**Hand-over after visit: bench-top screw-fastening robot with two work platforms**

The customer supplies builders of small assembly lines, who set the machine into their own guarded stations. One operator must be able to load one platform while screws go in at the other. About 300 machines a year. A middle-priced product: cost matters, but not above uptime.

**Work**
- First job: plastic cases 143.8 mm long, 80 to 87 wide, up to 18 high.
- M2 pan-head screws to ISO 7045, up to 12 long, fed from bulk; seats up to 4 deep in counterbores.
- Torque settable from 0.15 to 0.45 N m. With 6 mm screws, one every 4 s.
- High screws and missed torque must be reported.

**Ratings**
- Travel: 500 mm across, 300 on each platform, 100 vertical.
- Speed: 600 mm/s level, 300 vertical.
- Load: 10 kg per platform, 5 kg at the tool.
- Return to a taught point within 0.1 mm.

**Station**
- Bench space 1,200 wide, 700 deep, 650 high, with leads and with the screen in its working position. Up to 70 kg.
- 230 V single phase, rated 530 W; works air at 6 bar.
- Dry room up to 35 °C, one shift a day.
- RS232 to the line, programs by USB stick. The customer stocks a 7-inch touch panel, cut-out 192 x 138; it must turn toward the operator.
- Emergency stop to ISO 13850: drive power off, the tool must not drop, restart only after a deliberate reset.

**Our side**
An ordinary machine builder's shop: turning, milling, sheet metal, welding and assembly. Outside suppliers offer castings, mouldings, printed parts, extrusions, forgings, gears, coatings, circuit boards and catalogue components.

## Design

Sizes are in mm. Masses of moving groups are estimates until weighed.

**What the machine has to carry**

1. **Load cases.** A platform moves 10 kg of work and about 4 kg of its own. The head moves about 6 kg plus 5 kg at the tool, of which 7 kg hangs on the vertical axis.

**Loading and driving at the same time**

2. **Two independent tables under a fixed bridge.** One table stops the head at every reload. A turntable with two 200 long fixtures end to end needs a disc over 400 across, and can turn only when both hand and head have finished. A travelling bridge would carry beam and head at each fore-and-aft move. So each table has its own Y axis, 145 either side of the middle, and the head moves only in X and Z.

3. **The presenter stands between the tables, on the bit's line.** Every pick-up then lies in the middle of X. The fixtures leave 150 between them. The presenter is 123 over its side screws, which leaves about 13 each side.

4. **Bridge.** Columns of 30 x 95 carry a 95 x 92 beam with a clear span of 620. Counting only the 3 thick outer walls, I is about 1.3 million mm⁴, so 110 N at mid-span bends it 110 x 620³ / (48 x 70,000 x 1.3 million) = 0.006. The head hangs ahead of the beam and also twists it, which is still to be worked out. Dowels set columns and beam; screws only clamp.

**Fast level axes, a vertical axis that stays up**

5. **Belts for X and Y.** A ball screw of 10 lead would turn at 3,600 rpm at 600 mm/s, too fast for a stepper. A 24-tooth HTD 3M pulley moves 72 a turn and needs 500 rpm. Half of the motor's 1.9 N m on an 11.46 radius gives 83 N; we rate it at 80. That accelerates a loaded table at 80 / 14 = 5.7 m/s² and the loaded head at 80 / 11 = 7.3 m/s².

6. **A bearing beyond the pulley.** Each belt run is set to 150 N, so the shaft carries 300 N. Overhung 18.75 from the motor's face, that is 5.6 N m, or 112 MPa of alternating stress in an 8 shaft, besides the load on the motor's bearing. A milled bridge with a 688 bearing holds the shaft's end.

7. **Rails.** Each level axis has two 12 mm profile rails with four blocks. On X the rails are 46 apart. The 5 kg at the bit, about 120 ahead of them, makes 5.9 N m, or 128 N on each rail.

8. **Ball screw for Z.** It has 10 lead. A third of the motor's 0.6 N m gives 0.2 x 2π / 0.01 = 126 N before losses; we rate it at 115. Lifting 7 kg at 3 m/s² takes 90 N. The screw would run back under that weight, so a power-off brake sits on it: 0.32 N m against 69 N x 0.01 / 2π = 0.11 N m.

9. **The Z motor stands behind the screw.** In line, its 21 shaft and 41 body would raise the head by about 60. A 1:1 belt puts it over the beam instead.

**Finding, holding and driving an M2 screw**

10. **Presenter.** A drum with six scoops at 15 rpm lifts screws 90 times a minute onto a vibrating rail with a 2.5 slot. A brush sweeps off those that lie wrong, and a four-notch disc offers one at a time.

11. **Nozzle.** Vacuum draws the head into a seat of 4.1 x 1.4, which squares it. The nozzle yields 9, and the bit starts 4.5 behind its mouth, so it reaches 4.5 past it. A seat 4 deep puts the head's top 2.4 down and the bit's point about 3.6 down.

12. **Float.** The driver rides on a small rail against a spring of 1 N/mm with 12 of travel. The bit follows the screw while Z descends. A photo sensor that switches at 4.5 of float finds a high screw; the bought driver (0.1 to 0.55 N m) signals torque.

13. **Fixture.** The stops stand 144 apart for the 143.8 case. A twin-rod air cylinder with 10 stroke grips widths from 78.5 to 88.5, with 157 mm² x 0.4 MPa = 63 N. At the top of Z a 12 long screw passes about 6 above an 18 high case.

**Heat, leads and the stop circuit**

14. **Electrics on a sheet that draws out to the rear.** Supplies of 350, 108 and 70 W, four drives, the motion card and the valves come out together. The supplies lose about 79 W, motors and drives up to 91 W. The fan moves 38 m³/h in free air, so if all 170 W stayed in the base, the air would warm by at least 13 K.

15. **Stop.** Two contacts drop a contactor that cuts the driver's mains and the 24 V for brake, valves and presenter. X and Y have no brakes: with the 48 V cut at once they would run on to their buffers, and could crush a hand. So the card first brakes them, which takes 0.6 / 5.7 = 0.11 s for a loaded table, and halts Z, whose motor could otherwise push on against its brake. A second contactor, which a capacitor holds for 0.2 to 0.5 s, then cuts the 48 V. That leaves at least 0.09 s for the card's reaction and for any force that the limit on the drives' currents costs. If the card fails, the axes can be driven on until the 48 V goes, X and Y by up to 600 x 0.5 = 300, and X and Y still run on after that. The second contactor has no mirror contact, so nothing reports it if it sticks and leaves the 48 V on. If the first one sticks, the card gets no report to brake on, and what the stuck poles feed stays live. Only the reset button draws both contactors in again.

16. **Leads.** All leads to outside parts except those of the Y home sensors leave through keyed sockets and bulkhead unions at the rear. One drag chain serves the head and one each table. The vacuum tubes bow free beside the driver for the Z stroke.

**Making 300 a year**

- **Extruded 6063:** sides, console, columns, beam, Y beds, covers, saddles, screen housing. Repeated long sections pay for their dies. Rail seats keep 0.5 of stock and are milled with their shoulders in one set-up.
- **Milled 6061:** carriages, tables, bearing blocks and brackets, which need true faces and bores.
- **Laser-cut:** floors, panels, head cover and presenter walls are sheet, folded where they need a flange. The deck is aluminium plate.
- **Milled acetal:** the fixtures' nests, stops and pushers, which touch the customer's cases.
- **Printed PA12:** hopper, scoop drum and brush rocker. Their shapes would need moulds that this volume doesn't repay.
- **Turned stainless steel:** nozzle, its cap and the index disc.
- **Bought:** motors, rails, belts, ball screw, driver, cylinders, valves, electrics, touch panel.

**Assembly and service**

1. Join sides, front floor and cross members; add feet, fan, inlet and console.
2. Hang the Y motors under the deck and lay it on.
3. Slide in the floor with its electrics; close the rear panel.
4. Build both Y axes with tables and fixtures.
5. Stand the left column, attach the beam with its rails and motor, then the right column; fit the X belt and carriage.
6. Build Z, float, driver and nozzle; close the head and lay its chain.
7. Set the presenter under the bit, hang the screen, plug in the leads.

With the floor drawn out and their pulleys loosened, the Y motors can be unscrewed from below. With chain and covers off the head, the Z axis comes off whole after four screws. To change an X or Y belt, the belt clamp is opened, the bridge comes off and the idler's pin is driven out.

**Check against the brief**

- Case size, screw length, seat depth, torque range: met, as worked above.
- 4 s a screw: to be tested. Two X moves 0.8, four Z moves 0.65, 15 turns at 1,000 rpm 0.9, vacuum 0.3: about 2.7 s.
- High screw and torque reports: provided; thresholds to be tested.
- Travel 500, 300, 100: met. Over the nest only the upper 36 of Z is usable; the full stroke is free at the ends of X, with the tables forward.
- 600 mm/s with 10 kg, and 5 kg at the tool: met on force. Z at 300 mm/s turns its stepper at 1,800 rpm: to be tested.
- 0.1 repeatability: to be tested. One encoder count is 72 / 4,000 = 0.018.
- Bench space: met with the machine's own leads, about 1,045 x 620 x 590. The line's RS232 plug at the front must fit into the 80 of depth that remain.
- 70 kg: met on an estimate of 62 kg; to be weighed.
- 230 V, 530 W: to be tested. The supplies' outputs total 528 W, which would leave 2 W for losses. So the drives' currents are limited until the 48 V supply gives no more than 270 W with all axes at full speed. If the supplies are 85% efficient, the input is then (270 + 108 + 70) / 0.85 = 527 W. The axes' rated forces take 3 x 80 x 0.6 + 115 x 0.3 = 179 W, which leaves 91 W for heat in motors and drives. If that is too little, the limit costs acceleration.
- 6 bar works air: met, regulated to 4 to 5 bar.
- 35 °C: to be tested. The base may reach 35 + 13 = 48 °C or more, so the ratings of supplies and drives at that heat must be checked first.
- One shift: to be tested. The nozzle spring works at every screw, at up to 1.12 x 8 x 5.8 x 6 / (π x 0.5³) = 794 MPa with the coil's curvature, and is a wear part.
- RS232, USB, touch panel: sockets and the 192 x 138 cut-out are provided, and the screen turns on two friction hinges; exchange with the line and loading from a stick are to be tested.
- Emergency stop: missed as yet. Circuit, Z brake and braking of X and Y are provided; braking time and conformity are to be tested, also with the card failed and with either contactor stuck. One such fault can defeat the stop, so before release each contactor needs a second in series, all with mirror contacts in the reset circuit, and X and Y need a stop that doesn't hang on the card. None of this is in the model yet.
- Middle price, 300 a year: not costed; dies, printed parts and bought units must be priced before release.

A trade-off I accept: a stop vents the clamps and frees the work. Two points stay open. The case has 0.2 of play lengthwise, more than the 0.1 asked of the machine: one stop needs a spring, or the customer must confirm that the holes take the error. The hopper is filled through a 94 gap under the beam, within a hand's reach of the head: the guard there must stop the head too.

Two things I don't accept, as they can crush a hand; both must change before release:
- Emergency stop that one fault can defeat: missed, with the changes named above.
- Safe loading of one platform while screws go in at the other: missed. The machine has no guard of its own and relies on the station's, which can't yet stop it. It needs a connection for each platform's guard, which when opened safely stops all that a hand can then reach; for the other platform to work on, the station must screen that hand from the head, which serves both. Still to be worked out are which drives and valves each guard cuts, and how the head is safely kept off the open platform. The model that follows doesn't have these connections.

design.py (build123d, millimetres) builds the pieces and their assembly, and ends with product, the parts list, where each made piece names the folder of its shop programs. Its other words: bodies: what moves as one, the first standing still; joins: how the copies of a body hold; joints: a tree, each at 0 in the pose drawn; stops: copies that meet at the end of a range; loops: pins that close a linkage; couples: gears, screws, belts and cables; springs: their two ends; cables: drawn only; order: each copy with the way it comes from, and how far; show: about six seconds of the product at work; slings: cloth or cord fast to two bodies; yearly: how many are made in a year; spec: the ratings, loads, sizes and flows of such a product; drives: what moves each axis; tools: tool points with their payload. Part 1 of 6:

FILE: design.py
"""Dual-platform screw fastening robot: a fixed bridge with an X-Z head, two Y tables and a screw presenter."""
import math
from contextlib import contextmanager

from build123d import *


UP, DOWN, RIGHT, LEFT, REAR, FRONT = (0, 0, 1), (0, 0, -1), (1, 0, 0), (-1, 0, 0), (0, 1, 0), (0, -1, 0)
CUT = Mode.SUBTRACT
SIDES = (-1, 1)


def grid(xs, ys, zs):
    return [(x, y, z) for x in xs for y in ys for z in zs]


def pair(half, middle=0):
    return (middle - half, middle + half)


def row(count, pitch, middle=0):
    return [middle + (k - (count - 1) / 2) * pitch for k in range(count)]


# ---- Metric screws: pitch, clearance hole, counterbore, countersink
PITCH = {2.5: 0.45, 3: 0.5, 4: 0.7, 5: 0.8, 6: 1, 8: 1.25, 10: 1.5}
CLEAR = {2.5: 2.9, 3: 3.4, 4: 4.5, 5: 5.5, 6: 6.6, 8: 9}
COUNTERBORE = {2.5: 5, 3: 6, 4: 8, 5: 10, 8: 14}
COUNTERSINK = {3: 6.8, 4: 9.1, 5: 11.3}
CLINCH = {3: (4.2, 6.3, 1.5), 4: (5.4, 7.9, 2)}  # self-clinching nuts: hole, body, height
LEAD_IN, PRESS, SLIP = 0.3, 0.02, 0.03
EDGE_BREAK = 0.3  # cut edges that a hand meets are chamfered, or tumbled on small pieces
FRAME_DOWEL = (4, 12)  # they set the beds on the deck, the columns on the sides and the beam on the columns

# ---- Base: x from the middle, y from the console's seam, z from the underside
FOOT_H, FOOT_D = 24, 50
BASE_W, BASE_L, BASE_H = 620, 460, 122
SIDE_X = BASE_W / 2
SIDE_WALL, SIDE_T, SIDE_FLANGE, SIDE_LEDGE = 4, 16, 58, 40  # inner section
FLANGE_T, LEDGE_T, DECK_T, FLOOR_T = 8, 6, 6, 2
DECK_Z, FLOOR_Z = BASE_H - DECK_T, FLANGE_T + FLOOR_T
SLOT_Z, SLOT_W, SLOT_LIP, SLOT_ROOM, SLOT_DEEP = (22, 110), 8.2, 4, 15, 12  # T-slot 8
FEET_X, FEET_Y = 265, (40, 412)
FLOOR_X, FLOOR_RIM, FLOOR_SCREW_X, FLOOR_SCREW_Y = 290, 36, 262, (100, 370)  # the floor draws out to the rear with all electrics on it
FLOOR_SEAM, FRONT_FLOOR_SCREW_Y = 22, 12  # with the floor drawn, the Y motors drop out
MEMBER_W, MEMBER_H, MEMBER_X, MEMBER_Y, MEMBER_SCREW_X = 20, 30, 293, (10, 245, 450), (276.5, 287.5)
DECK_X, DECK_SCREW_X, DECK_SCREW_Y = 293.7, 282, (60, 170, 300, 400)
LIP_Z, LIP_SCREW_X = (24, 94), (-190, 0, 190)  # screws into the console's two lips
PANEL_T, PANEL_SCREW_X, PANEL_VENT_X = 2, (-240, -80, 80, 240), (-72, 45)  # rear panel
PANEL_X, PANEL_LOW, PANEL_HIGH = row(6, 29, -207.5), 47, 75
SOCKETS = {"driver": (PANEL_X[3], PANEL_HIGH, 7), "z motor": (PANEL_X[4], PANEL_HIGH, 4), "x motor": (PANEL_X[5], PANEL_HIGH, 4), "feeder": (-12, PANEL_HIGH, 5),
           "brake": (PANEL_X[1], PANEL_LOW, 2), "z home": (PANEL_X[2], PANEL_LOW, 3), "height": (PANEL_X[3], PANEL_LOW, 3), "x encoder": (PANEL_X[4], PANEL_LOW, 6),
           "x home": (PANEL_X[5], PANEL_LOW, 3), "panel": (265, PANEL_LOW, 8)}  # x, z, pins
UNIONS = {"vacuum": (PANEL_X[0], PANEL_HIGH, 4), "sensing": (PANEL_X[0], PANEL_LOW, 4), "air": (-PANEL_X[0], PANEL_HIGH, 6),
          **{f"{name} {way}": (-s * x, PANEL_HIGH, 4) for s, name in zip(SIDES, ("left", "right")) for way, x in zip(("shut", "open"), PANEL_X[1:])}}  # x, z, tube
SOCKET_THREAD, SOCKET_FRONT, SOCKET_BACK, SOCKET_NUT, PLUG_END = 16, 11.5, 12, (18, 2), 40  # GX16, from the panel's back
UNION_SIZES, UNION_HALF, UNION_NUT = {4: (12, 14), 6: (14, 17)}, 15, 4  # by tube: thread, flats
GLAND_THREAD, GLAND_FLATS, GLAND_H, GLAND_L, GLAND_BORE, GLAND_NUT = 16, 19, 22, 8, 7, (22, 5)
PANEL_PLAY, GROMMET_HOLE = 0.2, 25
FAN_Y, FAN_Z, FAN_S, FAN_T, FAN_P, FAN_BORE, INLET_Y, INLET_P = 190, 66, 60, 25, 50, 57, 300, 40  # on the right side
INLET_CUT = (27.5, 32)  # IEC 60320 C14 with fuse

# ---- Console
CONSOLE_WALL, CAP_T, CONSOLE_LIP = 3, 2, 5
BROW, NOSE, KNEE = (-23.5, BASE_H), (-63, 75), (-46.5, 39)
CONSOLE_PORTS = [(-17, 115.5), (-5, LIP_Z[1]), (-55, 76), (-5, LIP_Z[0]), (-40, 7)]
SLOPE = math.degrees(math.atan2(BROW[1] - NOSE[1], BROW[0] - NOSE[0]))
SLOPE_WAY = (0, -math.sin(math.radians(SLOPE)), math.cos(math.radians(SLOPE)))
BUTTON_DOWN = 27  # along the slope from the brow
BUTTON_YZ = (BROW[0] - BUTTON_DOWN * math.cos(math.radians(SLOPE)), BROW[1] - BUTTON_DOWN * math.sin(math.radians(SLOPE)))
START_X, RESET_X, STOP_X, BUTTON_D, STOP_D = 272, 178, 224, 19, 16
PORT_Z, ROCKER_X, DSUB_X, USB_X, DSUB_P, USB_P = 23, 235, -96, -232, 25, 28
ROCKER_CUT, DSUB_CUT, USB_CUT, PORT_R = (28.7, 22), (19.5, 11), (15, 8), 1.6  # KCD4 rocker in a wall of 3, DE-9, USB A

# ---- Electrics on the floor sheet: middle, and fixing holes from it
SUPPLY_48, SUPPLY_48_HOLES = (-140, 385), grid(pair(75), pair(25), [0])
SUPPLY_24, SUPPLY_24_HOLES = (55, 385), grid(pair(52.5), pair(38.5), [0])
DRIVES, DRIVE_HOLES = {axis: (x, 160) for axis, x in zip(("y left", "x", "z", "y right"), row(4, 88, -80))}, grid([0], pair(56), [0])
CARD, CARD_SIZE, CARD_HOLES, CARD_STAND = (170, 160), (150, 110, 1.6), grid(pair(70), pair(50), [0]), 8
UNITS = {"Driver power unit": ((-180, 280), 66), "Stop contactor": ((-45, 280), 36), "Terminal strip": ((80, 280), 62), "Mains filter": ((210, 280), 32),
         "Valve island": ((190, 400), 48), "Vacuum ejector": ((0, 65), 40), "Brake chopper": ((-80, 60), 26), "Motor contactor": ((-214, 58), 32)}  # middle, half the pitch of two M4 screws
UNIT_FOOT, VALVE_X = 3, dict(zip(("left", "air", "right", "dump"), row(4, 20)))
CARD_PLUGS = {**{name: (x, -48) for name, x in zip(("y left home", "start left", "vacuum", "x home", "z home", "height", "y right home", "feeder", "reset", "start right"), row(10, 12))},
              **{f"{name} drive": (-68, y) for name, y in zip(DRIVES, row(4, 20))},
              **{name: (x, 48) for name, x in zip(("driver", "stop", "brake", "left valve", "right valve", "air valve", "dump valve", "fan"), (-54, -38, *row(6, 10)))},
              "supply": (46, 48), "panel": (68, 24), "serial": (68, 4), "usb": (68, -16)}
EARTH_STUD = (235, 325, FLOOR_Z)
EARTH_SIDE, EARTH_CONSOLE, EARTH_DECK, EARTH_PANEL = (SIDE_X - SIDE_WALL, 335, FAN_Z), (265, 0, LIP_Z[0]), (40, 300, DECK_Z), (110, BASE_L, 50)
TAG_T, TAG_L, STAR_WASHER_T = 0.8, 16, 0.5
REGULATOR_X, REGULATOR_Z, REGULATOR_P = 140, 78, 50

# ---- Columns and beam; the beam's and head's origin is the middle of the beam's front
COLUMN_Y, COLUMN_T, COLUMN_D, COLUMN_H, COLUMN_R = 345, 30, 95, 453, 6
COLUMN_INNER, COLUMN_WALL, COLUMN_WEB = 5, 3, 7.5
COLUMN_BOLT_Y, COLUMN_GROOVE_Y, COLUMN_CAP_SCREWS = (20, 80), (19, 83), [(18, 6), (18, 78)]
BEAM_H, BEAM_WALL, BEAM_MOUTH = 92, 3, 41.5
BEAM_Z = COLUMN_H - BEAM_H / 2
BEAM_SCREW_Y, BEAM_SCREW_Z = (17, 44, 86), 42
BEAM_COVER_X, BEAM_COVER_Z, BEAM_COVER_D, BEAM_COVER_SCREW_Z = 335, 35.5, 7.5, 14
X_RAIL_Z, X_SEAT_Y, X_TROUGH, X_FLOOR_Y, X_RAIL_L = 23, 26, 16.5, 48, 600
X_STROKE, X_MOTOR, X_CENTRES = 500, -281, 568.5
COLUMN_DOWEL_Z, BEAM_DOWEL_Y, BEAM_DOWEL_Z = (37, 95), 53, 35
ALLOWANCE = 0.5  # left on the extrusions' seats
TRAY_X, TRAY_Y, TRAY_SCREWS = (-295, 305), (67.5, 119), [(x, 71.5) for x in (-235, 30, 295)]
SHEET = 1.5

# ---- Profile rails: width, height, hole pitch, counterbore depth; block: top, gap, width, length, holes along and across, their depth
RAIL_12, BLOCK_12 = (12, 8, 25, 4.5), (13, 3, 27, 34.7, 15, 20, 3.5)
RAIL_9, BLOCK_9 = (9, 6.5, 20, 3.5), (10, 2, 20, 28.9, 10, 15, 3)
BLOCK_SPAN, SHOULDER, RAIL_SINK = 27, 2, 1  # each rail lies against a shoulder that is milled with its seat

# ---- Buffers: two at each end of each axis, pressed along their length, and nothing else meets within 4 more
BUFFER_D, BUFFER_L, BUFFER_STUD, OVERTRAVEL = 10, 10, 5, 2
BUFFER_REACH = BUFFER_L + OVERTRAVEL

# ---- Belt drive of X and Y: x from the motor to the idler, z from the floor of the trough
BELT_PITCH, BELT_W, BELT_MID, BELT_BACK, BELT_LAND, PULLEY_TEETH = 3, 15, 10.25, 0.8, 0.38, 24  # HTD 3M
PULLEY_R, BELT_Z = PULLEY_TEETH * BELT_PITCH / (2 * math.pi), BELT_MID - BELT_W / 2
WHEEL_W, WHEEL_BOSS = BELT_W + 3.5, 0.5  # 16.5 between the flanges
WHEEL_Z = BELT_MID - WHEEL_W / 2
NEMA_S, NEMA_P, NEMA_PILOT, NEMA_FLANGE, MOTOR_L, MOTOR_FACE, MOTOR_SHAFT = 56.4, 47.14, 38.1, 6, 76, -8.5, 33  # NEMA 23
PILOT_BORE, PULLEY_HOLE, PULLEY_SCREW_Z = 38.25, 16, pair(4, BELT_MID)
BRIDGE_W, BRIDGE_FOOT, BRIDGE_Z, BRIDGE_SEAT, BRIDGE_SCREWS = 22, (-28.5, -14.5), (WHEEL_Z + WHEEL_W + WHEEL_BOSS, 26), 17.5, [(-22, y) for y in pair(5.5)]
BRIDGE_STEP, PULLEY_BEARING = 2, (8, 16, 5)  # a 688 bearing
FORK_W, FORK_Z, FORK_NOSE, FORK_PLAY, FORK_TAIL, TENSION_Y = 20, (-2.5, 23.5), -6, 0.2, (14, 20), 6
FORK_ROOM = (-14, FORK_W / 2 + FORK_PLAY)  # the sunk way in which the fork slides: its start, half its width
CLAMP_X, CLAMP_Y, CLAMP_Z, GROOVES, GROOVE_W, GROOVE_DEEP = pair(15.5, BELT_PITCH), 3.7, (BELT_Z - 1, 20.1), 10, 1.7, 1.25
KEEPER_T, KEEPER_SCREW, KEEPER_PILOT = 1.2, (0, 6.7), (6, 2)  # the head of the keeper's screw finds a pocket in the carriage
CLAMP_HOLES, CLAMP_TOP = [(u, KEEPER_SCREW[1]) for u in pair(7)], CLAMP_Z[1] + KEEPER_T
FLAG_T, SENSOR_Y, SENSOR_P, HOME_PAST, LEAD_OFF, LEAD_HOLE = 1, -2.5, 8.5, 4, 22, 8

# ---- Y axis: x from its middle, y from its front, z from the deck
Y_X, Y_W, Y_L, Y_END_T, Y_EDGE, Y_CROWN, Y_SLOT = 145, 112, 465, 3, 27, 32, (12, 18.5)
Y_FLOOR, Y_SEAT, Y_SEAT_X, Y_SEAT_Y, Y_RAIL_X, Y_RAIL_L, Y_RAIL_Y = 2.5, 5.5, (24, 47), 15, 31, 410, 230
Y_BED_SCREW_X, Y_BED_SCREW_Y, Y_DOWELS, Y_REAR_T = 19.5, (130, 350), [(42, 40), (42, 420)], 8
Y_BED_END = Y_L - Y_REAR_T
Y_END_LOW, Y_END_REAR, Y_END_HIGH = (42, 7), (51.5, 6), (52, 22)
Y_STROKE, Y_FRONT_TRAVEL, Y_MOTOR, Y_CENTRES, Y_CLAMP = 300, 15, 52, 378, 104
Y_STOP_X, Y_STOP_H, Y_STOP_SEAT, Y_BUFFER_X, Y_BUFFER_Z = 23.5, 25, 14, 19, 22.5
SADDLE_Y, SADDLE_L, SADDLE_X, SADDLE_CHEEK, SADDLE_TOP, SADDLE_BACK = 95, 90, 65, 8, 33, 28
SADDLE_SEAT_X, SADDLE_SHOULDER, SADDLE_NOTCHES = (14.5, 45), (47.7, 24.5), (34, 10)
Y_BLOCK_TOP = Y_SEAT + BLOCK_12[0]
TABLE_W, TABLE_Y, TABLE_T = 140, (22, 182), 8
TABLE_SCREWS = grid(pair(SADDLE_X - SADDLE_CHEEK / 2), pair(33, SADDLE_Y), [SADDLE_TOP + TABLE_T])
# the fixture: x counts outward
RISER_X, RISER_W, RISER_T = (-49, 37), 12, 8
RISER_Y, RISER_LUG, RISER_SCREW_X, FIXTURE_DOWEL = (42, 166), (22, 10), 15, (6, 24)  # screws and dowel lie in a lug behind each riser
FIXTURE_X, FIXTURE_Y, FIXTURE_T = (-70, 43), (12, 212), 10
FIXTURE_Z = SADDLE_TOP + TABLE_T + RISER_T
FIXTURE_TOP = FIXTURE_Z + FIXTURE_T
NEST_AT, NEST_SIZE, NEST_HOLES = (-14, 104), (82, 143, 6), grid(pair(30), pair(45), [0])
NEST_KEY_HOLE, NEST_NOTCH = 10.5, (5, 32)  # for the key to the fixture's screws, and for the pusher
STOP_H, STOP_T = 19, 12
STOPS = {"Front block": (82, 30, 0, [(-7, 26)]), "Rear block": (68, 24, 0, [(-3, 182)]), "Side block": (28, 7, 90, [(-61.5, 76), (-61.5, 178)])}  # length, half screw pitch, turn, places
CYLINDER_X, CYLINDER_Y, CYLINDER_Z, CYLINDER_SIZE, CYLINDER_STROKE, CYLINDER_BORES = 107, 100, 55, (48, 42, 17), 10, 9  # twin-rod TN10
CYLINDER_HOLES, CYLINDER_PORTS, PUSHER_X, PUSHER_SCREW_Y, PUSHER_SCREW_Z = [(-24, -17.5), (-24, 17.5)], (-7, -39), -59, 12, 11  # from its rear
PUSHER_T, PUSHER_SEAT = 15, 6  # it grips work from 78.5 to 88.5 wide
BRACKET_SCREWS = [(29, CYLINDER_Y - 12), (29, CYLINDER_Y + 12)]

# ---- Cable chains: each link's heading in degrees, from the fixed end
LINK, LINK_WALL = 20, 1.4
X_CHAIN = [0] * 21 + [24, 48, 73, 98, 123, 148, 172, 185, 187, 187, 187, 187, 186, 183, 180, 180]
Y_CHAIN = [0] * 23 + [42, 84, 126, 166, 180, 180, 180]
X_CHAIN_SIZE, X_CHAIN_AT, Y_CHAIN_SIZE, Y_CHAIN_AT, CHAIN_SCREW = (40, 19), (-250, 96), (26, 15), (85, 452), 5
X_CHAIN_FOOT, Y_CHAIN_FOOT = (10, 8), (16, 0)  # the fixed end's two screws, along and across the chain


def pivots(headings, height):
    points = [(0, height / 2)]
    for a in map(math.radians, headings):
        points.append((points[-1][0] + LINK * math.cos(a), points[-1][1] + LINK * math.sin(a)))
    return points


X_CHAIN_END, Y_CHAIN_END = pivots(X_CHAIN, X_CHAIN_SIZE[1])[-1], pivots(Y_CHAIN, Y_CHAIN_SIZE[1])[-1]
X_CHAIN_TOP = BEAM_H / 2 + SHEET + X_CHAIN_END[1] + X_CHAIN_SIZE[1] / 2
X_CHAIN_GRIP = X_CHAIN_AT[0] + X_CHAIN_END[0] + LINK / 2
Y_CHAIN_SEAT, Y_CHAIN_GRIP = Y_CHAIN_END[1] - Y_CHAIN_SIZE[1] / 2, Y_CHAIN_AT[1] - Y_CHAIN_END[0] - LINK / 2

# ---- Head
HEAD_X, HEAD_Y, HEAD_Z, HEAD_R, LOBE_Y, LOBE_Z, NOTCH_X, NOTCH_Z = 43, -75, (-101, 113), 5, 71, 52, 31, -80
HEAD_SCREW_Z = (-68, 6)
CARRIAGE_X, CARRIAGE_Y, CARRIAGE_WING, CARRIAGE_Z, CARRIAGE_SCREW_Z = 45, 4, (36.5, 40.5), 47.5, 43.5
CARRIAGE_END, CARRIAGE_CHEEK, CARRIAGE_RELIEF, X_BUFFER_Y, X_BUFFER_Z = SIDE_X - X_STROKE / 2 - BUFFER_REACH, -1, (11.5, 37), 8.5, 10
BACK_Y, BACK_TOP = (-17, -9), 92
# a key reaches all four screws past the slide, so the Z axis comes off whole
BACK_SCREWS = [(x, BACK_Y[0], s * CARRIAGE_SCREW_Z) for x, s in ((-36, 1), (36, 1), (-4, -1), (36, -1))]
BACK_DOWEL, BACK_DOWEL_X = (4, 14), 18
Z_STROKE, Z_RISE, Z_RAIL_X, Z_RAIL_L, Z_RAIL_Z, Z_BLOCKS = 100, 5, -25, 190, -5, (21, 57)
Z_RANGE = (Z_RISE - Z_STROKE, Z_RISE)  # it ends with the nozzle 1 over the deck
SLIDE_X, SLIDE_Y, SLIDE_Z = (-39, -11), (-38, BACK_Y[0] + RAIL_SINK - BLOCK_12[0]), (-93, 75)
SCREW_X, SCREW_Y, SCREW_LEAD, NUT_Z, NUT_BOLTS = 12, -37, 10, (30, 52), PolarLocations(16, 4, 45)
EAR_Y, EAR_SCREW_X, POST_Y, POST_Z = -60, pair(9, Z_RAIL_X), -52, (-29, 51)
HEIGHT_SCREWS = grid(pair(9.5), [9.5], [0])  # of the height sensor, from the post
THRUST_Z, THRUST_PROUD = BACK_TOP - 14, 0.2  # two 708 bearings stand proud of their block, so that the motor plate clamps them
FIXED_Z, BEARING_SCREW_X, CAP_SCREWS = (75, BACK_TOP - THRUST_PROUD), 10, 11.5
FLOATING_Z = pair(5, NUT_Z[0] + Z_RANGE[0] - BUFFER_REACH - 5)
FIXED_BLOCK, FLOATING_BLOCK = (15.5, -54), (18, -56)  # half width, front
Z_LOW_BUFFERS, Z_HIGH_BUFFERS = grid(pair(13, SCREW_X), [SCREW_Y - 13], [FLOATING_Z[1]]), grid(pair(6, Z_RAIL_X), [sum(SLIDE_Y) / 2], [BACK_TOP])
BRAKE_BOLTS, BRAKE_L = PolarLocations(15, 3, 90), 14
TOP_T, Z_CENTRES, Z_TEETH, Z_BELT_W = 6, 75, 20, 9
Z_MOTOR_L, Z_MOTOR_SHAFT, Z_MOTOR_FACE = 41, 21, BACK_TOP - 3  # NEMA 23
TOP_Z = BACK_TOP + TOP_T
Z_WHEEL_RELIEF, TOP_SCREW_SINK, CAP_SCREW_SINK = (24, 1), 4, 2  # the screw's pulley turns over a relief, and the belt over sunk heads
TOP_SCREW_X, LID_SCREW_X, LID_POST = (-34, -10, 26), (-2, 12), (-11, -45)
LID_GROMMET = (-26.5, 79)  # its whole bore lies above the chain's lower run
Z_SENSOR, Z_FLAG_X, Z_FLAG_SCREWS = (33.5, 78), 33, [(-26, 36), (-26, 46)]
FLOAT_STROKE, FLOAT_RAIL_L, FLOAT_RAIL_Z, FLOAT_BLOCKS = 12, 76, -52, (-73.5, -43.5)
CARRIER_Y, CARRIER_TOP, TOE_Y, TOE_SCREWS, FOOT_SCREW_X = (-56, SLIDE_Y[0] + RAIL_SINK - BLOCK_9[0]), -23, -71, [(-33, -65), (-17, -65)], pair(8, Z_RAIL_X)
ROD_AT, PLATE_T = (-27, -52), 8
FLOAT_SPRING, NOZZLE_SPRING = (1.2, 13.2, 12, 10), (0.5, 6.5, 10, 10.5)  # wire, outside diameter, active coils, preload travel
GUIDE_D, GUIDE_L, GUIDE_FLANGE, GUIDE_BORE, SPRING_POCKET = 10.2, 30, (13, 2), 4.1, (13.6, 2)
FLOAT_SPRING_Z = (CARRIER_TOP + GUIDE_FLANGE[1], NUT_Z[0] + SPRING_POCKET[1])
BIT_Y, ARM_Z, ARM_X, ARM_FRONT, DRIVER_FLANGE_T, DRIVER_SCREW_X = -100, (-102, SLIDE_Z[0]), 28, -118, 4, 22
DRIVER_D, DRIVER_L, DRIVER_NOSE, COLLAR_D, COLLAR_H = 31, 133, 20, 26, 13
DRIVER_RIBS, DRIVER_CASE_SCREWS = (83, 124), [(240, 75), (185, 9)]  # screws: degrees round the case, and height
SQUARE_NUT, TIE_W, TUBE_TIE, BUNDLE_TIE = (7, 2.2), 2.5, (8, 4), (10.6, 10.6)
HANGER_X, HANGER_Y, HANGER_Z = 9, (-75, -67), (-152, -146)
HANGER_DOWEL, HANGER_DOWEL_X = (2.5, 10), 6
HOLDER_W, HOLDER_H, HOLDER_PORT = 16, 21, 10
CAP_THREAD, CAP_PITCH, CAP_SHANK, CAP_HEAD_D, CAP_HEAD_H = 10, 0.75, 10, 14, 4
NOZZLE_D, NOZZLE_NOSE, NOZZLE_TIP = 6, (5.2, 6), -189
NOZZLE_BUSH, BIT_BUSH = (NOZZLE_D, 8, 8, 12, 1), (4, 5.5, 6, 9.5, 0.75)  # bore, outside, length, flange, its thickness
NOZZLE_SEAT, NOZZLE_BORE, NOZZLE_PLAY, NOZZLE_FLANGE = (4.1, 1.4), 3.1, 0.04, (7.6, 1)  # the seat takes an M2 pan head, ISO 7045
NOZZLE_TOP = HANGER_Z[0] - HOLDER_H + NOZZLE_BUSH[2] - NOZZLE_BUSH[4] + NOZZLE_FLANGE[1]
NOZZLE_STROKE, CAP_RECESS = HANGER_Z[1] - CAP_SHANK - NOZZLE_TOP, (6.8, 8.5)  # the cap's end stops the nozzle, and its recess holds the spring
NOZZLE_SPRING_L = NOZZLE_STROKE + CAP_RECESS[1]
BIT_TIP, BIT_NECK, BIT_NECK_D = NOZZLE_TIP + 4.5, HANGER_Z[0] - 2, 2
FILTERS, FILTER_TILT = [(-1, 64), (-17, 97)], 18  # y, z of their clips on the cover's left side

# ---- Screw presenter: x from its middle, y from its front, z from the deck
FEEDER_X, FEEDER_L, FEEDER_H, FEEDER_STEP, FEEDER_NOSE, FEEDER_BASE, FEEDER_SKIN = 58.5, 182, 145, 69, 78, 6, 1.2
PICK_Y, PICK_Z, DISC_Y, DISC_D, DISC_NOTCHES = 10, 81, 20, 22, 4  # the wall round the disc keeps an M2 shank at the bottom of its notch
DISC_T, DISC_H, DISC_HUB, DISC_BORE = 2, 16, 12, 5
FEEDER_Y = COLUMN_Y + BIT_Y - PICK_Y
TIE = 10
TIE_IN = FEEDER_SKIN + TIE / 2
FEEDER_TIES = [(TIE_IN, 17), (82, FEEDER_H - TIE_IN), (162, FEEDER_H - TIE_IN), (FEEDER_L - TIE_IN, 39)]
TIE_SCREW_X, CORNER_SCREWS, CORNER_T, FEEDER_SEAM = 45, [(49, 70), (78, 87)], 8, 90
FEEDER_SIDE_SCREW_Y, FEEDER_FEET = (40, 140), grid(pair(45), (-6, FEEDER_L + 6), [FEEDER_BASE])
LID_SIZE, LID_Y, LID_OPENING, OPENING_Y, KEYPAD_AT, FEEDER_GLAND_Z = (96, 62), 125, (88, 40), 118, (31, 122), 22
DISC_BLOCK, DISC_MOTOR_P, DISC_POSTS, DISC_SCREW_Z = ((-22, 22), (3, 52), (56, PICK_Z)), 23, [(-18, 45), (18, 45)], 70
FACE_SCREWS, GATE_SCREWS, EYE_SCREWS = [(-7.5, 60), (7.5, 60)], [(-8, 43), (8, 43)], [(-18, 15), (18, 15)]
NOTCH_W, NOTCH_MOUTH = 2.3, [(10.2, 1.15), (11.2, 2.9)]  # the mouth's flanks push a half-entered screw back
VANE_D, VANE_Z, VANE_TAB, VANE_SENSOR_X = 16, (17.5, 23.5), (1.4, 3, 6.3), 7.2  # tab: thickness, width, height
VIBRATOR_Y, VIBRATOR_TOP, VIBRATOR_LEAN, RAIL_GAP, RAIL_DEEP = 70, 52, 20, 2.5, 15  # screws to 14 long hang free
STRIP_Y, STRIP_SCREWS = (DISC_Y + DISC_D / 2 + 0.6, 134), [(y, PICK_Z - RAIL_DEEP - 5) for y in pair(7, VIBRATOR_Y)]
DRUM_Z, DRUM_D, DRUM_Y, DRUM_SCOOPS, BULKHEAD_Y, HOPPER_Y, DRUM_MOTOR_P = 72, 100, (115, 142), 6, 152, (88, 114), 30
HOPPER_WALL, HOPPER_TOP, CHUTE, SCOOP_TILT = 2.5, 143, ((111.5, 125), (139, 140)), 45
HOPPER_SCREWS, BULKHEAD_SCREWS = [(-12, 102), (12, 102)], [(-22, 168), (22, 168)]
DRUM_WALL, DRUM_PLAY, LIP_Y, VEE_Y, VEE_X = 2.5, 0.7, (112, 118), (107, STRIP_Y[1]), (2.6, 17)  # the hopper's lip laps into the drum
CAM_D, CAM_THROW, CAM_SCREW = 32, 11, 4.5  # the drum's hub is an eccentric, which swings the brush 9 each way
AXLE_Z, AXLE_D, AXLE_L, SWING_D, SWING_PLAY = 128.5, 6, 60, 10, 0.3
AXLE_Y = (BULKHEAD_Y - AXLE_L, BULKHEAD_Y)
BRUSH_Y, BRUSH_T, BRUSH_GAP, BRUSH_SCREWS = (91, 105), 4, 1.9, [(95.8, 99), (102.2, 99)]

# ---- Screen: x right, y rearward, z up from the middle of the panel's face
SCREEN_TURN, SCREEN_Z, ARM_TURN, ARM_L = -20, 351.5, 18, 167
PANEL_SIZE, PANEL_CUT, DISPLAY = (200.4, 146.5, 5), (192, 138), (154, 86)
HOUSING_X, HOUSING_Y, HOUSING_Z, HOUSING_WALL, HOUSING_CHAMFER, HOUSING_CAP = 120, (5, 71), 98, 3, 7, 12
HOUSING_PORTS, HOUSING_GLAND = [(y, z) for y in (14, 62) for z in pair(90)], (-98, HOUSING_Y[1], -35)
ARM_MID, ARM_TUBE, ARM_TUBE_Z, ARM_SLEEVE, ARM_HALF, ARM_WASHER = 374.5, 22, 34.5, 14, 47.5, 1.6
ARM_WALL, ARM_TUBE_R, ARM_BORE = 2, 3, 8.2
YOKE_T, YOKE_W, YOKE_REACH, YOKE_SCREW_Z, ARM_PLATE_T, ARM_PLATE_SCREW_Z = 4, 30, 21, pair(34), 3, -66
YOKE_Z = ARM_HALF + ARM_WASHER
SCREEN_YOKE_X, SCREEN_YOKE_REACH = -60, 79
ARM_RANGE, ARM_STOP_T = (-75, 79), 6  # a lug keeps the screen out of the head's way


# ======================================================================== Features
def block(x, y, z, mode=Mode.ADD):
    """A box between limits."""
    with Locations((sum(x) / 2, sum(y) / 2, sum(z) / 2)):
        Box(abs(x[1] - x[0]), abs(y[1] - y[0]), abs(z[1] - z[0]), mode=mode)


def boss(points, way, d, length, mode=Mode.ADD):
    """Round bars that run from the points along way."""
    with Locations(*[Plane(p, z_dir=way) for p in points]):
        Cylinder(d / 2, length, align=(Align.CENTER, Align.CENTER, Align.MIN), mode=mode)


def patch(u, v, radius=0, mode=Mode.ADD):
    """A rectangle between limits, in a sketch."""
    with Locations((sum(u) / 2, sum(v) / 2)):
        if radius:
            RectangleRounded(abs(u[1] - u[0]), abs(v[1] - v[0]), radius, mode=mode)
        else:
            Rectangle(abs(u[1] - u[0]), abs(v[1] - v[0]), mode=mode)


def spots(points, d, mode=Mode.ADD):
    with Locations(*points):
        Circle(d / 2, mode=mode)


def outline(corners, mode=Mode.ADD):
    """A polygon in a sketch; a corner's third number is its radius."""
    with BuildSketch() as shape:
        area = sum(a[0] * b[1] - b[0] * a[1] for a, b in zip(corners, [*corners[1:], corners[0]]))
        Polygon(*[c[:2] for c in (corners if area > 0 else corners[::-1])], align=None)
        for u, v, radius in [c for c in corners if len(c) > 2]:
            fillet(shape.vertices().sort_by_distance((u, v, 0))[0], radius)
    add(shape.sketch, mode=mode)


def both_halves(corners):
    return [*corners, *[(-c[0], *c[1:]) for c in corners[::-1]]]


def folded(path, t, radius):
    """The section of folded sheet in a sketch: square bends, the metal to the left of the path."""
    ways = [(Vector(*b) - Vector(*a)).normalized() for a, b in zip(path, path[1:])]
    lefts = [Vector(-w.Y, w.X) * t for w in ways]
    near, far = [path[0]], [tuple(Vector(*path[0]) + lefts[0])[:2]]
    for k, corner in enumerate(path[1:-1]):
        turns_left = ways[k].cross(ways[k + 1]).Z > 0
        near.append((*corner, radius + t * turns_left))
        far.append((*tuple(Vector(*corner) + lefts[k] + lefts[k + 1])[:2], radius + t * (not turns_left)))
    outline([*near, path[-1], tuple(Vector(*path[-1]) + lefts[-1])[:2], *far[::-1]])


def across(y):
    """The x-z plane at y; its normal points to the front."""
    return Plane.XZ.offset(-y)


def turned(profile):
    """A solid of revolution about z from (radius, z) corners."""
    with BuildPart() as part:
        with BuildSketch(Plane.XZ):
            outline(profile)
        revolve(axis=Axis.Z)
    return part.part


def hole(points, way, d, depth, kind="drill", blind=False, head=None, sink=0, pitch=None):
    """Holes that open toward way. kind: drill, ream, bore or tap; head: a counterbore's diameter and depth; sink: the diameter of a 90 degree countersink."""
    r, top = d / 2, 0
    profile = [(0, 0)]
    if head:
        profile, top = [(0, 1), (head[0] / 2, 1), (head[0] / 2, -head[1])], -head[1]
    profile += [(sink / 2, top), (r, top - sink / 2 + r)] if sink else [(r, top)]
    profile.append((r, -depth))
    if blind and kind == "tap":  # the tap drill runs three pitches on
        pitch = pitch or PITCH[d]
        r, depth = (d - pitch) / 2, depth + 3 * pitch
        profile += [(r, 3 * pitch - depth), (r, -depth)]
    profile.append((0, -depth - (0.3 * 2 * r if blind and kind != "bore" else 0)))
    with Locations(*[Plane(p, z_dir=way) for p in points]):
        add(turned(profile), mode=CUT)


def clearance(points, way, m, depth, head=0, sunk=False):
    hole(points, way, CLEAR[m], depth, head=(COUNTERBORE[m], head) if head else None, sink=COUNTERSINK[m] * sunk if sunk else 0)


def tapped(points, way, m, depth, blind=False, pitch=None):
    hole(points, way, m, depth, "tap", blind, pitch=pitch)


def reamed(points, way, d, depth, blind=False):
    """For a pressed pin of size d."""
    hole(points, way, d - PRESS, depth, "ream", blind, sink=d + 2 * LEAD_IN)


def slips(points, way, d, depth):
    """Reamed to slip over a pin of size d."""
    hole(points, way, d + SLIP, depth, "ream", sink=d + 2 * LEAD_IN)


def rail_groove(size, y, z):
    """A seat that is sunk into a face at y, for an upright rail; its left wall is the datum."""
    with BuildSketch(across(y)) as seat:
        patch((Z_RAIL_X - size[0] / 2, Z_RAIL_X + size[0] / 2 + 0.5), z, 4.2)
    extrude(seat.sketch, amount=-RAIL_SINK, mode=CUT)


def clinched(points, way, m, depth):
    hole(points, way, CLINCH[m][0], depth)


def at_z(points, z, middle=(0, 0)):
    return [(p[0] + middle[0], p[1] + middle[1], z) for p in points]


def circle_points(pattern):
    return [(place.position.X, place.position.Y) for place in pattern]


def rail_holes(rail, length, middle=0):
    return row(int((length - 10) // rail[2]) + 1, rail[2], middle)


def block_holes(size, along, across_):
    """Places of the screws in rail blocks: along the rail, and across it."""
    return [u for a in along for u in pair(size[4] / 2, a)], [v for a in across_ for v in pair(size[5] / 2, a)]


# ---- Hole patterns that two pieces share
Y_RAIL_SCREWS = grid(pair(Y_RAIL_X), rail_holes(RAIL_12, Y_RAIL_L, Y_RAIL_Y), [Y_SEAT])
Y_BLOCK_Y, Y_BLOCK_X = block_holes(BLOCK_12, pair(BLOCK_SPAN, SADDLE_Y), pair(Y_RAIL_X))
Y_RANGE = (-Y_FRONT_TRAVEL, Y_STROKE - Y_FRONT_TRAVEL)
Y_STOP_Y = (Y_END_T, SADDLE_Y - SADDLE_L / 2 + Y_RANGE[0] - BUFFER_REACH)
Y_POST_L = Y_BED_END - (SADDLE_Y + SADDLE_L / 2 + Y_RANGE[1] + BUFFER_REACH)
Y_BRIDGE_SCREWS = [(-v, Y_MOTOR + u) for u, v in BRIDGE_SCREWS]
Y_HOME = Y_CLAMP + Y_RANGE[0] - HOME_PAST
Y_CLAMP_SCREWS = [(-v, Y_CLAMP + u, SADDLE_BACK) for u, v in CLAMP_HOLES]
X_RAIL_SCREWS = grid(rail_holes(RAIL_12, X_RAIL_L), [X_SEAT_Y], pair(X_RAIL_Z))
X_BLOCK_X, X_BLOCK_Z = block_holes(BLOCK_12, pair(BLOCK_SPAN), pair(X_RAIL_Z))
X_HOME = -X_STROKE / 2 - HOME_PAST
X_CLAMP_SCREWS = [(u, CARRIAGE_Y, v) for u, v in CLAMP_HOLES]
X_TENSION_Y = X_FLOOR_Y - BELT_MID
Z_BLOCK_Z, Z_BLOCK_X = block_holes(BLOCK_12, Z_BLOCKS, [Z_RAIL_X])
FLOAT_BLOCK_Z, FLOAT_BLOCK_X = block_holes(BLOCK_9, FLOAT_BLOCKS, [Z_RAIL_X])
BEARING_SCREW_Z = (sum(FLOATING_Z) / 2, FIXED_Z[0] + 4)
CAP_SCREW_PLACES = grid(pair(CAP_SCREWS, SCREW_X), pair(CAP_SCREWS, SCREW_Y), [FIXED_Z[1]])
Z_MOTOR_SCREWS = grid(pair(NEMA_P / 2, SCREW_X), pair(NEMA_P / 2, SCREW_Y + Z_CENTRES), [TOP_Z])
DISC_MOTOR_SCREWS = grid(pair(DISC_MOTOR_P / 2), pair(DISC_MOTOR_P / 2, DISC_Y), [PICK_Z])
FAN_HOLES = grid([0], pair(FAN_P / 2, FAN_Y), pair(FAN_P / 2, FAN_Z))
UNIT_SCREWS = [(x + u, y, FLOOR_Z) for (x, y), half in UNITS.values() for u in pair(half)]
DRIVE_SCREWS = [p for middle in DRIVES.values() for p in at_z(DRIVE_HOLES, FLOOR_Z, middle)]
FLOOR_SCREWS, FRONT_FLOOR_SCREWS = grid(pair(FLOOR_SCREW_X), FLOOR_SCREW_Y, [FLOOR_Z]), grid(pair(FLOOR_SCREW_X), [FRONT_FLOOR_SCREW_Y], [FLOOR_Z])
REGULATOR_SCREWS = grid(pair(REGULATOR_P / 2, REGULATOR_X), [BASE_L], [REGULATOR_Z])
X_CHAIN_SCREWS = grid([X_CHAIN_AT[0] + X_CHAIN_FOOT[0]], pair(CHAIN_SCREW, X_CHAIN_AT[1] + X_CHAIN_FOOT[1]), [SHEET])
STOP_SCREWS = [(x + u * (not turn), y + u * bool(turn)) for _, half, turn, spots_ in STOPS.values() for x, y in spots_ for u in pair(half)]


# ======================================================================== Base
def side_profile(side):
    """The extrusion of a base side; x = 0 is its outer face."""
    with BuildPart() as bar:
        with BuildSketch(Plane.XZ):
            low, high, ledge = SLOT_Z[0] + 11, SLOT_Z[1] - 11, DECK_Z - LEDGE_T
            corners = [(0, 0, 1), (SIDE_FLANGE, 0, 1), (SIDE_FLANGE, FLANGE_T, 1), (SIDE_T, FLANGE_T, 1), (SIDE_T, low, 1), (SIDE_WALL, low, 1), (SIDE_WALL, high, 1),
                       (SIDE_T, high, 1), (SIDE_T, ledge), (SIDE_LEDGE, ledge, 1), (SIDE_LEDGE, DECK_Z, 1), (SIDE_T, DECK_Z), (SIDE_T, BASE_H), (0, BASE_H, 1)]
            outline([(-side * c[0], *c[1:]) for c in corners])
            for z in SLOT_Z:
                patch((0, -side * SLOT_DEEP), pair(SLOT_W / 2, z), mode=CUT)
                patch((-side * SLOT_LIP, -side * SLOT_DEEP), pair(SLOT_ROOM / 2, z), 0.5, CUT)
        extrude(amount=-BASE_L)
    return bar.part


def make_side(side):
    with BuildPart() as part:
        add(side_profile(side))
        tapped(grid([side * (FEET_X - SIDE_X)], FEET_Y, [0]), DOWN, 10, FLANGE_T)
        clearance(grid([side * (FLOOR_SCREW_X - SIDE_X)], FLOOR_SCREW_Y, [0]), DOWN, 4, FLANGE_T)
        tapped([(side * (FLOOR_SCREW_X - SIDE_X), FRONT_FLOOR_SCREW_Y, 0)], DOWN, 4, FLANGE_T)
        tapped(grid([side * (DECK_SCREW_X - SIDE_X)], DECK_SCREW_Y, [DECK_Z]), UP, 4, LEDGE_T)
        clearance(grid([side * (x - SIDE_X) for x in MEMBER_SCREW_X], MEMBER_Y, [DECK_Z]), UP, 4, LEDGE_T, sunk=True)
        slips(grid([0], [COLUMN_Y + BEAM_SCREW_Y[1]], COLUMN_DOWEL_Z), (side, 0, 0), FRAME_DOWEL[0], SIDE_WALL)
        if side > 0:
            with BuildSketch(Plane.YZ):
                spots([(FAN_Y, FAN_Z)], FAN_BORE)
                patch(pair(INLET_CUT[0] / 2, INLET_Y), pair(INLET_CUT[1] / 2, FAN_Z), 2.1)
            extrude(amount=-SIDE_WALL, mode=CUT)
            clearance(FAN_HOLES, RIGHT, 4, SIDE_WALL)
            tapped(grid([0], pair(INLET_P / 2, INLET_Y), [FAN_Z]), RIGHT, 3, SIDE_WALL)
            tapped([(0, *EARTH_SIDE[1:])], RIGHT, 4, SIDE_WALL)
    return part.part


def make_left_side():
    return make_side(-1)


def make_right_side():
    return make_side(1)


def cross_member_bar():
    with BuildPart() as bar:
        block(pair(MEMBER_X), pair(MEMBER_W / 2), (DECK_Z - MEMBER_H, DECK_Z))
    return bar.part


def make_cross_member():
    with BuildPart() as part:
        add(cross_member_bar())
        for s in SIDES:  # steps that pass under the sides' ledges
            block((s * (SIDE_X - SIDE_LEDGE - 1), s * MEMBER_X), pair(MEMBER_W / 2), (DECK_Z - LEDGE_T, DECK_Z), CUT)
            tapped(grid([s * x for x in MEMBER_SCREW_X], [0], [DECK_Z - LEDGE_T]), UP, 4, 8, True)
            tapped(grid(pair(Y_BED_SCREW_X, s * Y_X), [0], [DECK_Z]), UP, 4, 10, True)
        clearance(grid(LIP_SCREW_X, [MEMBER_W / 2], [LIP_Z[1]]), REAR, 4, MEMBER_W)
        tapped(grid(PANEL_SCREW_X, [MEMBER_W / 2], [LIP_Z[1]]), REAR, 4, 8, True)
    return part.part


def make_front_floor():
    with BuildPart() as part:
        with BuildSketch(Plane.YZ):
            folded([(0, FLOOR_RIM), (0, FLANGE_T), (FLOOR_SEAM - 0.5, FLANGE_T)], FLOOR_T, FLOOR_T)
        extrude(amount=FLOOR_X, both=True)
        block(pair(10, EARTH_CONSOLE[0]), (0, FLOOR_T), (17, FLOOR_RIM), CUT)  # round the console's earth screw
        clearance(FRONT_FLOOR_SCREWS, UP, 4, FLOOR_T)
        clearance(grid(LIP_SCREW_X, [0], [LIP_Z[0]]), FRONT, 4, FLOOR_T)
    return part.part


def make_floor():
    with BuildPart() as part:
        with BuildSketch(Plane.YZ):
            folded([(FLOOR_SEAM, FLANGE_T), (BASE_L, FLANGE_T), (BASE_L, FLOOR_RIM)], FLOOR_T, FLOOR_T)
        extrude(amount=FLOOR_X, both=True)
        clearance(at_z(SUPPLY_48_HOLES, FLOOR_Z, SUPPLY_48), UP, 4, FLOOR_T)
        clearance(at_z(SUPPLY_24_HOLES, FLOOR_Z, SUPPLY_24), UP, 3, FLOOR_T)
        clinched([*FLOOR_SCREWS, *UNIT_SCREWS, *DRIVE_SCREWS, EARTH_STUD], UP, 4, FLOOR_T)
        clinched(at_z(CARD_HOLES, FLOOR_Z, CARD), UP, 3, FLOOR_T)
        clinched(grid(PANEL_SCREW_X, [BASE_L], [LIP_Z[0]]), REAR, 4, FLOOR_T)
    return part.part


def make_deck():
    with BuildPart() as part:
        block(pair(DECK_X), (0, BASE_L), (-DECK_T, 0))
        clearance(grid(pair(DECK_SCREW_X), DECK_SCREW_Y, [0]), UP, 4, DECK_T, sunk=True)
        for s in SIDES:
            hole([(s * Y_X, Y_MOTOR, 0)], UP, PILOT_BORE, DECK_T, "bore")
            clearance(grid(pair(Y_BED_SCREW_X, s * Y_X), MEMBER_Y, [0]), UP, 4, DECK_T)
            tapped(grid(pair(NEMA_P / 2, s * Y_X), pair(NEMA_P / 2, Y_MOTOR), [0]) + grid(pair(Y_BED_SCREW_X, s * Y_X), Y_BED_SCREW_Y, [0]), UP, 4, DECK_T)
            tapped(at_z(Y_BRIDGE_SCREWS, 0, (s * Y_X, 0)), UP, 4, DECK_T)
            reamed(at_z(Y_DOWELS, 0, (s * Y_X, 0)), UP, FRAME_DOWEL[0], DECK_T)
            tapped(grid(pair(CHAIN_SCREW, s * (Y_X + Y_CHAIN_AT[0])), [Y_CHAIN_AT[1] - Y_CHAIN_FOOT[0]], [0]), UP, 3, DECK_T)
            hole([(s * Y_X - SENSOR_Y, Y_HOME + LEAD_OFF, 0)], UP, LEAD_HOLE, DECK_T)  # the home sensor's lead
            tapped(grid([s * Y_X - SENSOR_Y], pair(SENSOR_P, Y_HOME), [0]), UP, 3, DECK_T)
        tapped(at_z(FEEDER_FEET, 0, (0, FEEDER_Y)) + at_z([EARTH_DECK], 0), UP, 4, DECK_T)
    return part.part


def make_rear_panel():
    with BuildPart() as part:
        with BuildSketch(Plane.XZ):
            patch(pair(SIDE_X), (0, BASE_H - 0.5), 2)
            spots([port[:2] for port in SOCKETS.values()], SOCKET_THREAD + PANEL_PLAY, CUT)
            for x, z, tube in UNIONS.values():
                spots([(x, z)], UNION_SIZES[tube][0] + PANEL_PLAY, CUT)
            with Locations(*[(x, 62) for x in PANEL_VENT_X]):  # air outlets
                with GridLocations(10, 1, 9, 1):
                    SlotOverall(40, 4, rotation=90, mode=CUT)
        extrude(amount=-PANEL_T)
        clearance(grid(PANEL_SCREW_X, [PANEL_T], LIP_Z), REAR, 4, PANEL_T)
        clinched([(x, PANEL_T, z) for x, _, z in (*REGULATOR_SCREWS, EARTH_PANEL)], REAR, 4, PANEL_T)
    return part.part


def console_outline():
    with BuildSketch() as face:
        outline([(0, 0), (0, BASE_H), (*BROW, 8), (*NOSE, 6), (*KNEE, 6), (KNEE[0], 0, 7)])
    return face.sketch


def console_profile():
    with BuildSketch() as room:
        add(console_outline())
        offset(amount=-CONSOLE_WALL)
    with BuildPart() as bar:
        with BuildSketch(Plane.YZ):
            add(console_outline())
            add(room.sketch, mode=CUT)
            patch((-CONSOLE_LIP, 0), (0, BASE_H))
            patch((-CONSOLE_LIP - 1, 0), (LIP_Z[0] + 4, LIP_Z[1] - 4), mode=CUT)  # open to the base
            for (y, z), (dy, dz) in zip(CONSOLE_PORTS, ((-4, 4), (2, 0), (-4, 0), (2, 0), (-4, -4))):  # bosses for the caps' screws, run into the walls
                patch(pair(4 + abs(dy), y + dy), pair(4 + abs(dz), z + dz), 2)
            add(console_outline(), mode=Mode.INTERSECT)
        extrude(amount=SIDE_X - CAP_T, both=True)
    return bar.part


def make_console():
    with BuildPart() as part:
        add(console_profile())
        with BuildSketch(across(KNEE[0])):
            for x, (w, h) in ((ROCKER_X, ROCKER_CUT), (DSUB_X, DSUB_CUT), (USB_X, USB_CUT)):
                patch(pair(w / 2, x), pair(h / 2, PORT_Z), PORT_R)
            corners = grid(*[pair(size / 2 - 1.2, middle) for size, middle in zip(ROCKER_CUT, (ROCKER_X, PORT_Z))], [0])
            spots(corners, 3.6)  # relief for the rocker's sharp corners, under its rim
        extrude(amount=-CONSOLE_WALL, mode=CUT)
        clearance(grid([*pair(DSUB_P / 2, DSUB_X), *pair(USB_P / 2, USB_X)], [KNEE[0]], [PORT_Z]), FRONT, 3, CONSOLE_WALL)
        hole([(x, *BUTTON_YZ) for x in (-START_X, START_X, RESET_X)], SLOPE_WAY, BUTTON_D + 0.25, CONSOLE_WALL)
        hole([(STOP_X, *BUTTON_YZ)], SLOPE_WAY, STOP_D + 0.25, CONSOLE_WALL)
        tapped([*grid(LIP_SCREW_X, [0], LIP_Z), EARTH_CONSOLE], REAR, 4, 9)
        for s in SIDES:
            tapped([(s * (SIDE_X - CAP_T), y, z) for y, z in CONSOLE_PORTS], (s, 0, 0), 3, 8, True)
    return part.part


def make_console_cap():
    with BuildPart() as part:
        with BuildSketch(Plane.YZ):
            add(console_outline())
        extrude(amount=CAP_T / 2, both=True)
        clearance([(CAP_T / 2, y, z) for y, z in CONSOLE_PORTS], RIGHT, 3, CAP_T)
    return part.part


# ======================================================================== Columns and beam
def column_outline(side):
    with BuildSketch() as face:
        outline([(0, 0, 1), (side * COLUMN_T, 0, COLUMN_R), (side * COLUMN_T, COLUMN_D, COLUMN_R), (0, COLUMN_D, 1)])
    return face.sketch

def column_profile(side):
    """x = 0 is the face toward the base."""
    with BuildPart() as bar:
        with BuildSketch() as section:
            add(column_outline(side))
            ends = [COLUMN_WALL, *[y for web in BEAM_SCREW_Y for y in pair(COLUMN_WEB / 2, web)]]
            for cell in zip(ends[::2], ends[1::2]):  # three cells between the webs that the beam's screws pass
                patch((side * COLUMN_INNER, side * (COLUMN_T - COLUMN_WALL)), cell, 3, CUT)
            for (t, y), way in zip(COLUMN_CAP_SCREWS, SIDES):
                patch(pair(4, side * t), (y - way * 4, y + way * 6), 1.5)
            for y in COLUMN_GROOVE_Y:
                patch((0, side * 1), pair(0.8, y), mode=CUT)
            fillet([v for v in section.vertices() if abs(v.X) < 0.01 and 2 < v.Y < COLUMN_D - 2], 0.5)  # the grooves' lips
        extrude(amount=COLUMN_H)
    return bar.part


def make_column(side):
    out, face = (side, 0, 0), side * COLUMN_T
    with BuildPart() as part:
        add(column_profile(side))
        clearance(grid([face], COLUMN_BOLT_Y, SLOT_Z), out, 8, COLUMN_T, head=COLUMN_T - COLUMN_INNER)
        clearance(grid([face], BEAM_SCREW_Y, pair(BEAM_SCREW_Z, BEAM_Z)), out, 4, COLUMN_T)
        tapped([(side * t, y, COLUMN_H) for t, y in COLUMN_CAP_SCREWS], UP, 3, 7, True)
        tapped(grid([side * COLUMN_CAP_SCREWS[0][0]], [0], pair(BEAM_COVER_SCREW_Z, BEAM_Z)), FRONT, 3, 6.5, True)
        reamed(grid([0], [BEAM_SCREW_Y[1]], COLUMN_DOWEL_Z), (-side, 0, 0), FRAME_DOWEL[0], FRAME_DOWEL[1] - SIDE_WALL + 1, True)
        slips(grid([0], [BEAM_DOWEL_Y], pair(BEAM_DOWEL_Z, BEAM_Z)), (-side, 0, 0), FRAME_DOWEL[0], COLUMN_INNER + 1)
        if side > 0:  # belt tension screws and the screen's arm
            clearance(grid([face], [X_TENSION_Y], pair(TENSION_Y, BEAM_Z)), out, 4, COLUMN_T, head=COLUMN_T - COLUMN_INNER)
            tapped(grid([face], [BEAM_SCREW_Y[0]], [ARM_MID - FOOT_H + z for z in (*YOKE_SCREW_Z, ARM_PLATE_SCREW_Z)]), out, 5, 11, True)
    return part.part


def make_left_column():
    return make_column(-1)


def make_right_column():
    return make_column(1)


def make_column_cap():
    with BuildPart() as part:
        extrude(column_outline(1), amount=CAP_T / 2, both=True)
        clearance(at_z(COLUMN_CAP_SCREWS, CAP_T / 2), UP, 3, CAP_T)
    return part.part


def beam_profile():
    half, inside, back = BEAM_H / 2, BEAM_H / 2 - BEAM_WALL, X_FLOOR_Y - MOTOR_FACE
    with BuildPart() as bar:
        with BuildSketch(Plane.YZ):
            patch((0, COLUMN_D), pair(half), 1.5)
            patch((0, BEAM_WALL), pair(BEAM_MOUTH), mode=CUT)
            patch((BEAM_WALL, X_SEAT_Y + 1), pair(inside), 1, CUT)  # the carriage's room
            for s in SIDES:
                patch((X_SEAT_Y - ALLOWANCE, X_SEAT_Y + 2), (s * X_TROUGH, s * 38))  # rail seat
                patch((X_SEAT_Y - SHOULDER, X_SEAT_Y), (s * (X_RAIL_Z + RAIL_12[0] / 2 - ALLOWANCE), s * 38))
                patch((X_SEAT_Y + 7, back - 6), (s * (X_TROUGH + 3), s * inside), 1, CUT)
                patch((BEAM_DOWEL_Y - 7, back - 1), (s * (BEAM_DOWEL_Z - 4), s * (half - 1)), 1.5)  # rib for the dowels
            patch((X_SEAT_Y, X_FLOOR_Y), pair(X_TROUGH), mode=CUT)  # the belt's trough
            patch((back, COLUMN_D - BEAM_WALL), pair(inside), 1.5, CUT)
            for y, s, _ in grid(BEAM_SCREW_Y, SIDES, [0]):
                patch(pair(3.7, y), (s * (BEAM_SCREW_Z - 3.7), s * (half - 0.5)), 2)
        extrude(amount=SIDE_X, both=True)
    return bar.part


def make_beam():
    back = X_FLOOR_Y - MOTOR_FACE
    with BuildPart() as part:
        add(beam_profile())
        block(pair(SIDE_X), (X_SEAT_Y - SHOULDER, X_SEAT_Y), pair(X_RAIL_Z + RAIL_12[0] / 2), CUT)
        with BuildSketch(across(X_FLOOR_Y)):
            patch((X_MOTOR + X_CENTRES + FORK_ROOM[0], SIDE_X + 9), pair(FORK_ROOM[1]), 5.5)
        extrude(amount=FORK_Z[0], mode=CUT)
        with BuildSketch(across(COLUMN_D)):  # the motor passes through the back
            patch((X_MOTOR - 40, X_HOME + LEAD_OFF + 8), pair(31), 6)
        extrude(amount=BEAM_WALL, mode=CUT)
        tapped(X_RAIL_SCREWS, FRONT, 3, 7)
        tapped([(X_MOTOR + u, X_FLOOR_Y, v) for u, v in BRIDGE_SCREWS], FRONT, 4, -MOTOR_FACE)
        tapped(grid(pair(SENSOR_P, X_HOME), [X_FLOOR_Y], [SENSOR_Y]), FRONT, 3, -MOTOR_FACE)
        hole([(X_HOME + LEAD_OFF, X_FLOOR_Y, SENSOR_Y)], FRONT, LEAD_HOLE, -MOTOR_FACE)  # the home sensor's lead
        hole([(X_MOTOR, back, 0)], REAR, PULLEY_HOLE, -MOTOR_FACE, "bore", head=(PILOT_BORE, 2.5))
        tapped(grid(pair(NEMA_P / 2, X_MOTOR), [back], pair(NEMA_P / 2)), REAR, 4, 6)
        tapped(at_z(TRAY_SCREWS, BEAM_H / 2), UP, 3, BEAM_WALL)
        for s in SIDES:
            tapped(grid([s * SIDE_X], BEAM_SCREW_Y, pair(BEAM_SCREW_Z)), (s, 0, 0), 4, 11, True)
            reamed(grid([s * SIDE_X], [BEAM_DOWEL_Y], pair(BEAM_DOWEL_Z)), (s, 0, 0), FRAME_DOWEL[0], FRAME_DOWEL[1] - COLUMN_INNER + 1, True)
    return part.part


def beam_cover_profile():
    with BuildPart() as bar:
        with BuildSketch(Plane.YZ):
            with BuildLine():
                ThreePointArc((-2.5, -BEAM_COVER_Z), (-BEAM_COVER_D, 0), (-2.5, BEAM_COVER_Z))
                Polyline((-2.5, BEAM_COVER_Z), (0, BEAM_COVER_Z), (0, -BEAM_COVER_Z), (-2.5, -BEAM_COVER_Z))
            make_face()
            spots([(-5.05, z) for z in pair(26)], 1.2, CUT)  # a fine line along each rim
        extrude(amount=BEAM_COVER_X, both=True)
    return bar.part


def make_beam_cover():
    with BuildPart() as part:
        add(beam_cover_profile())
        hole(grid(pair(SIDE_X + COLUMN_CAP_SCREWS[0][0]), [-BEAM_COVER_D], pair(BEAM_COVER_SCREW_Z)), FRONT, CLEAR[3], BEAM_COVER_D, head=(6.5, 1.3))
    return part.part


def make_chain_tray():
    with BuildPart() as part:
        with BuildSketch(Plane.YZ.offset(TRAY_X[0])):
            folded([(TRAY_Y[0], 0), (TRAY_Y[1], 0), (TRAY_Y[1], -10)], SHEET, SHEET)
        extrude(amount=TRAY_X[1] - TRAY_X[0])
        clearance(at_z(TRAY_SCREWS, SHEET), UP, 3, SHEET)
        clinched(X_CHAIN_SCREWS, UP, 3, SHEET)
    return part.part


# ======================================================================== Belt drive
def make_pulley_bridge():
    """Its bearing holds the end of the motor's shaft, and takes two thirds of the belt's pull."""
    (_, seat, deep), (under, top) = PULLEY_BEARING, BRIDGE_Z
    with BuildPart() as part:
        with BuildSketch(Plane.XY.offset(under)):
            patch((BRIDGE_FOOT[0], 0), pair(BRIDGE_W / 2))
            Circle(BRIDGE_W / 2)
        extrude(amount=top - under)
        block(BRIDGE_FOOT, pair(BRIDGE_W / 2), (0, under))
        for s in SIDES:  # the X rails' blocks pass over these steps
            block((BRIDGE_FOOT[0], BRIDGE_W), (s * (BRIDGE_W / 2 - BRIDGE_STEP), s * BRIDGE_W), (top - BRIDGE_STEP, top), CUT)
        hole([(0, 0, top)], UP, seat - 2, top - under, "bore")
        hole([(0, 0, under)], DOWN, seat - PRESS / 2, deep, "bore", True, sink=seat + 1)
        clearance(at_z(BRIDGE_SCREWS, top), UP, 4, top, head=top - BRIDGE_SEAT)
    return part.part
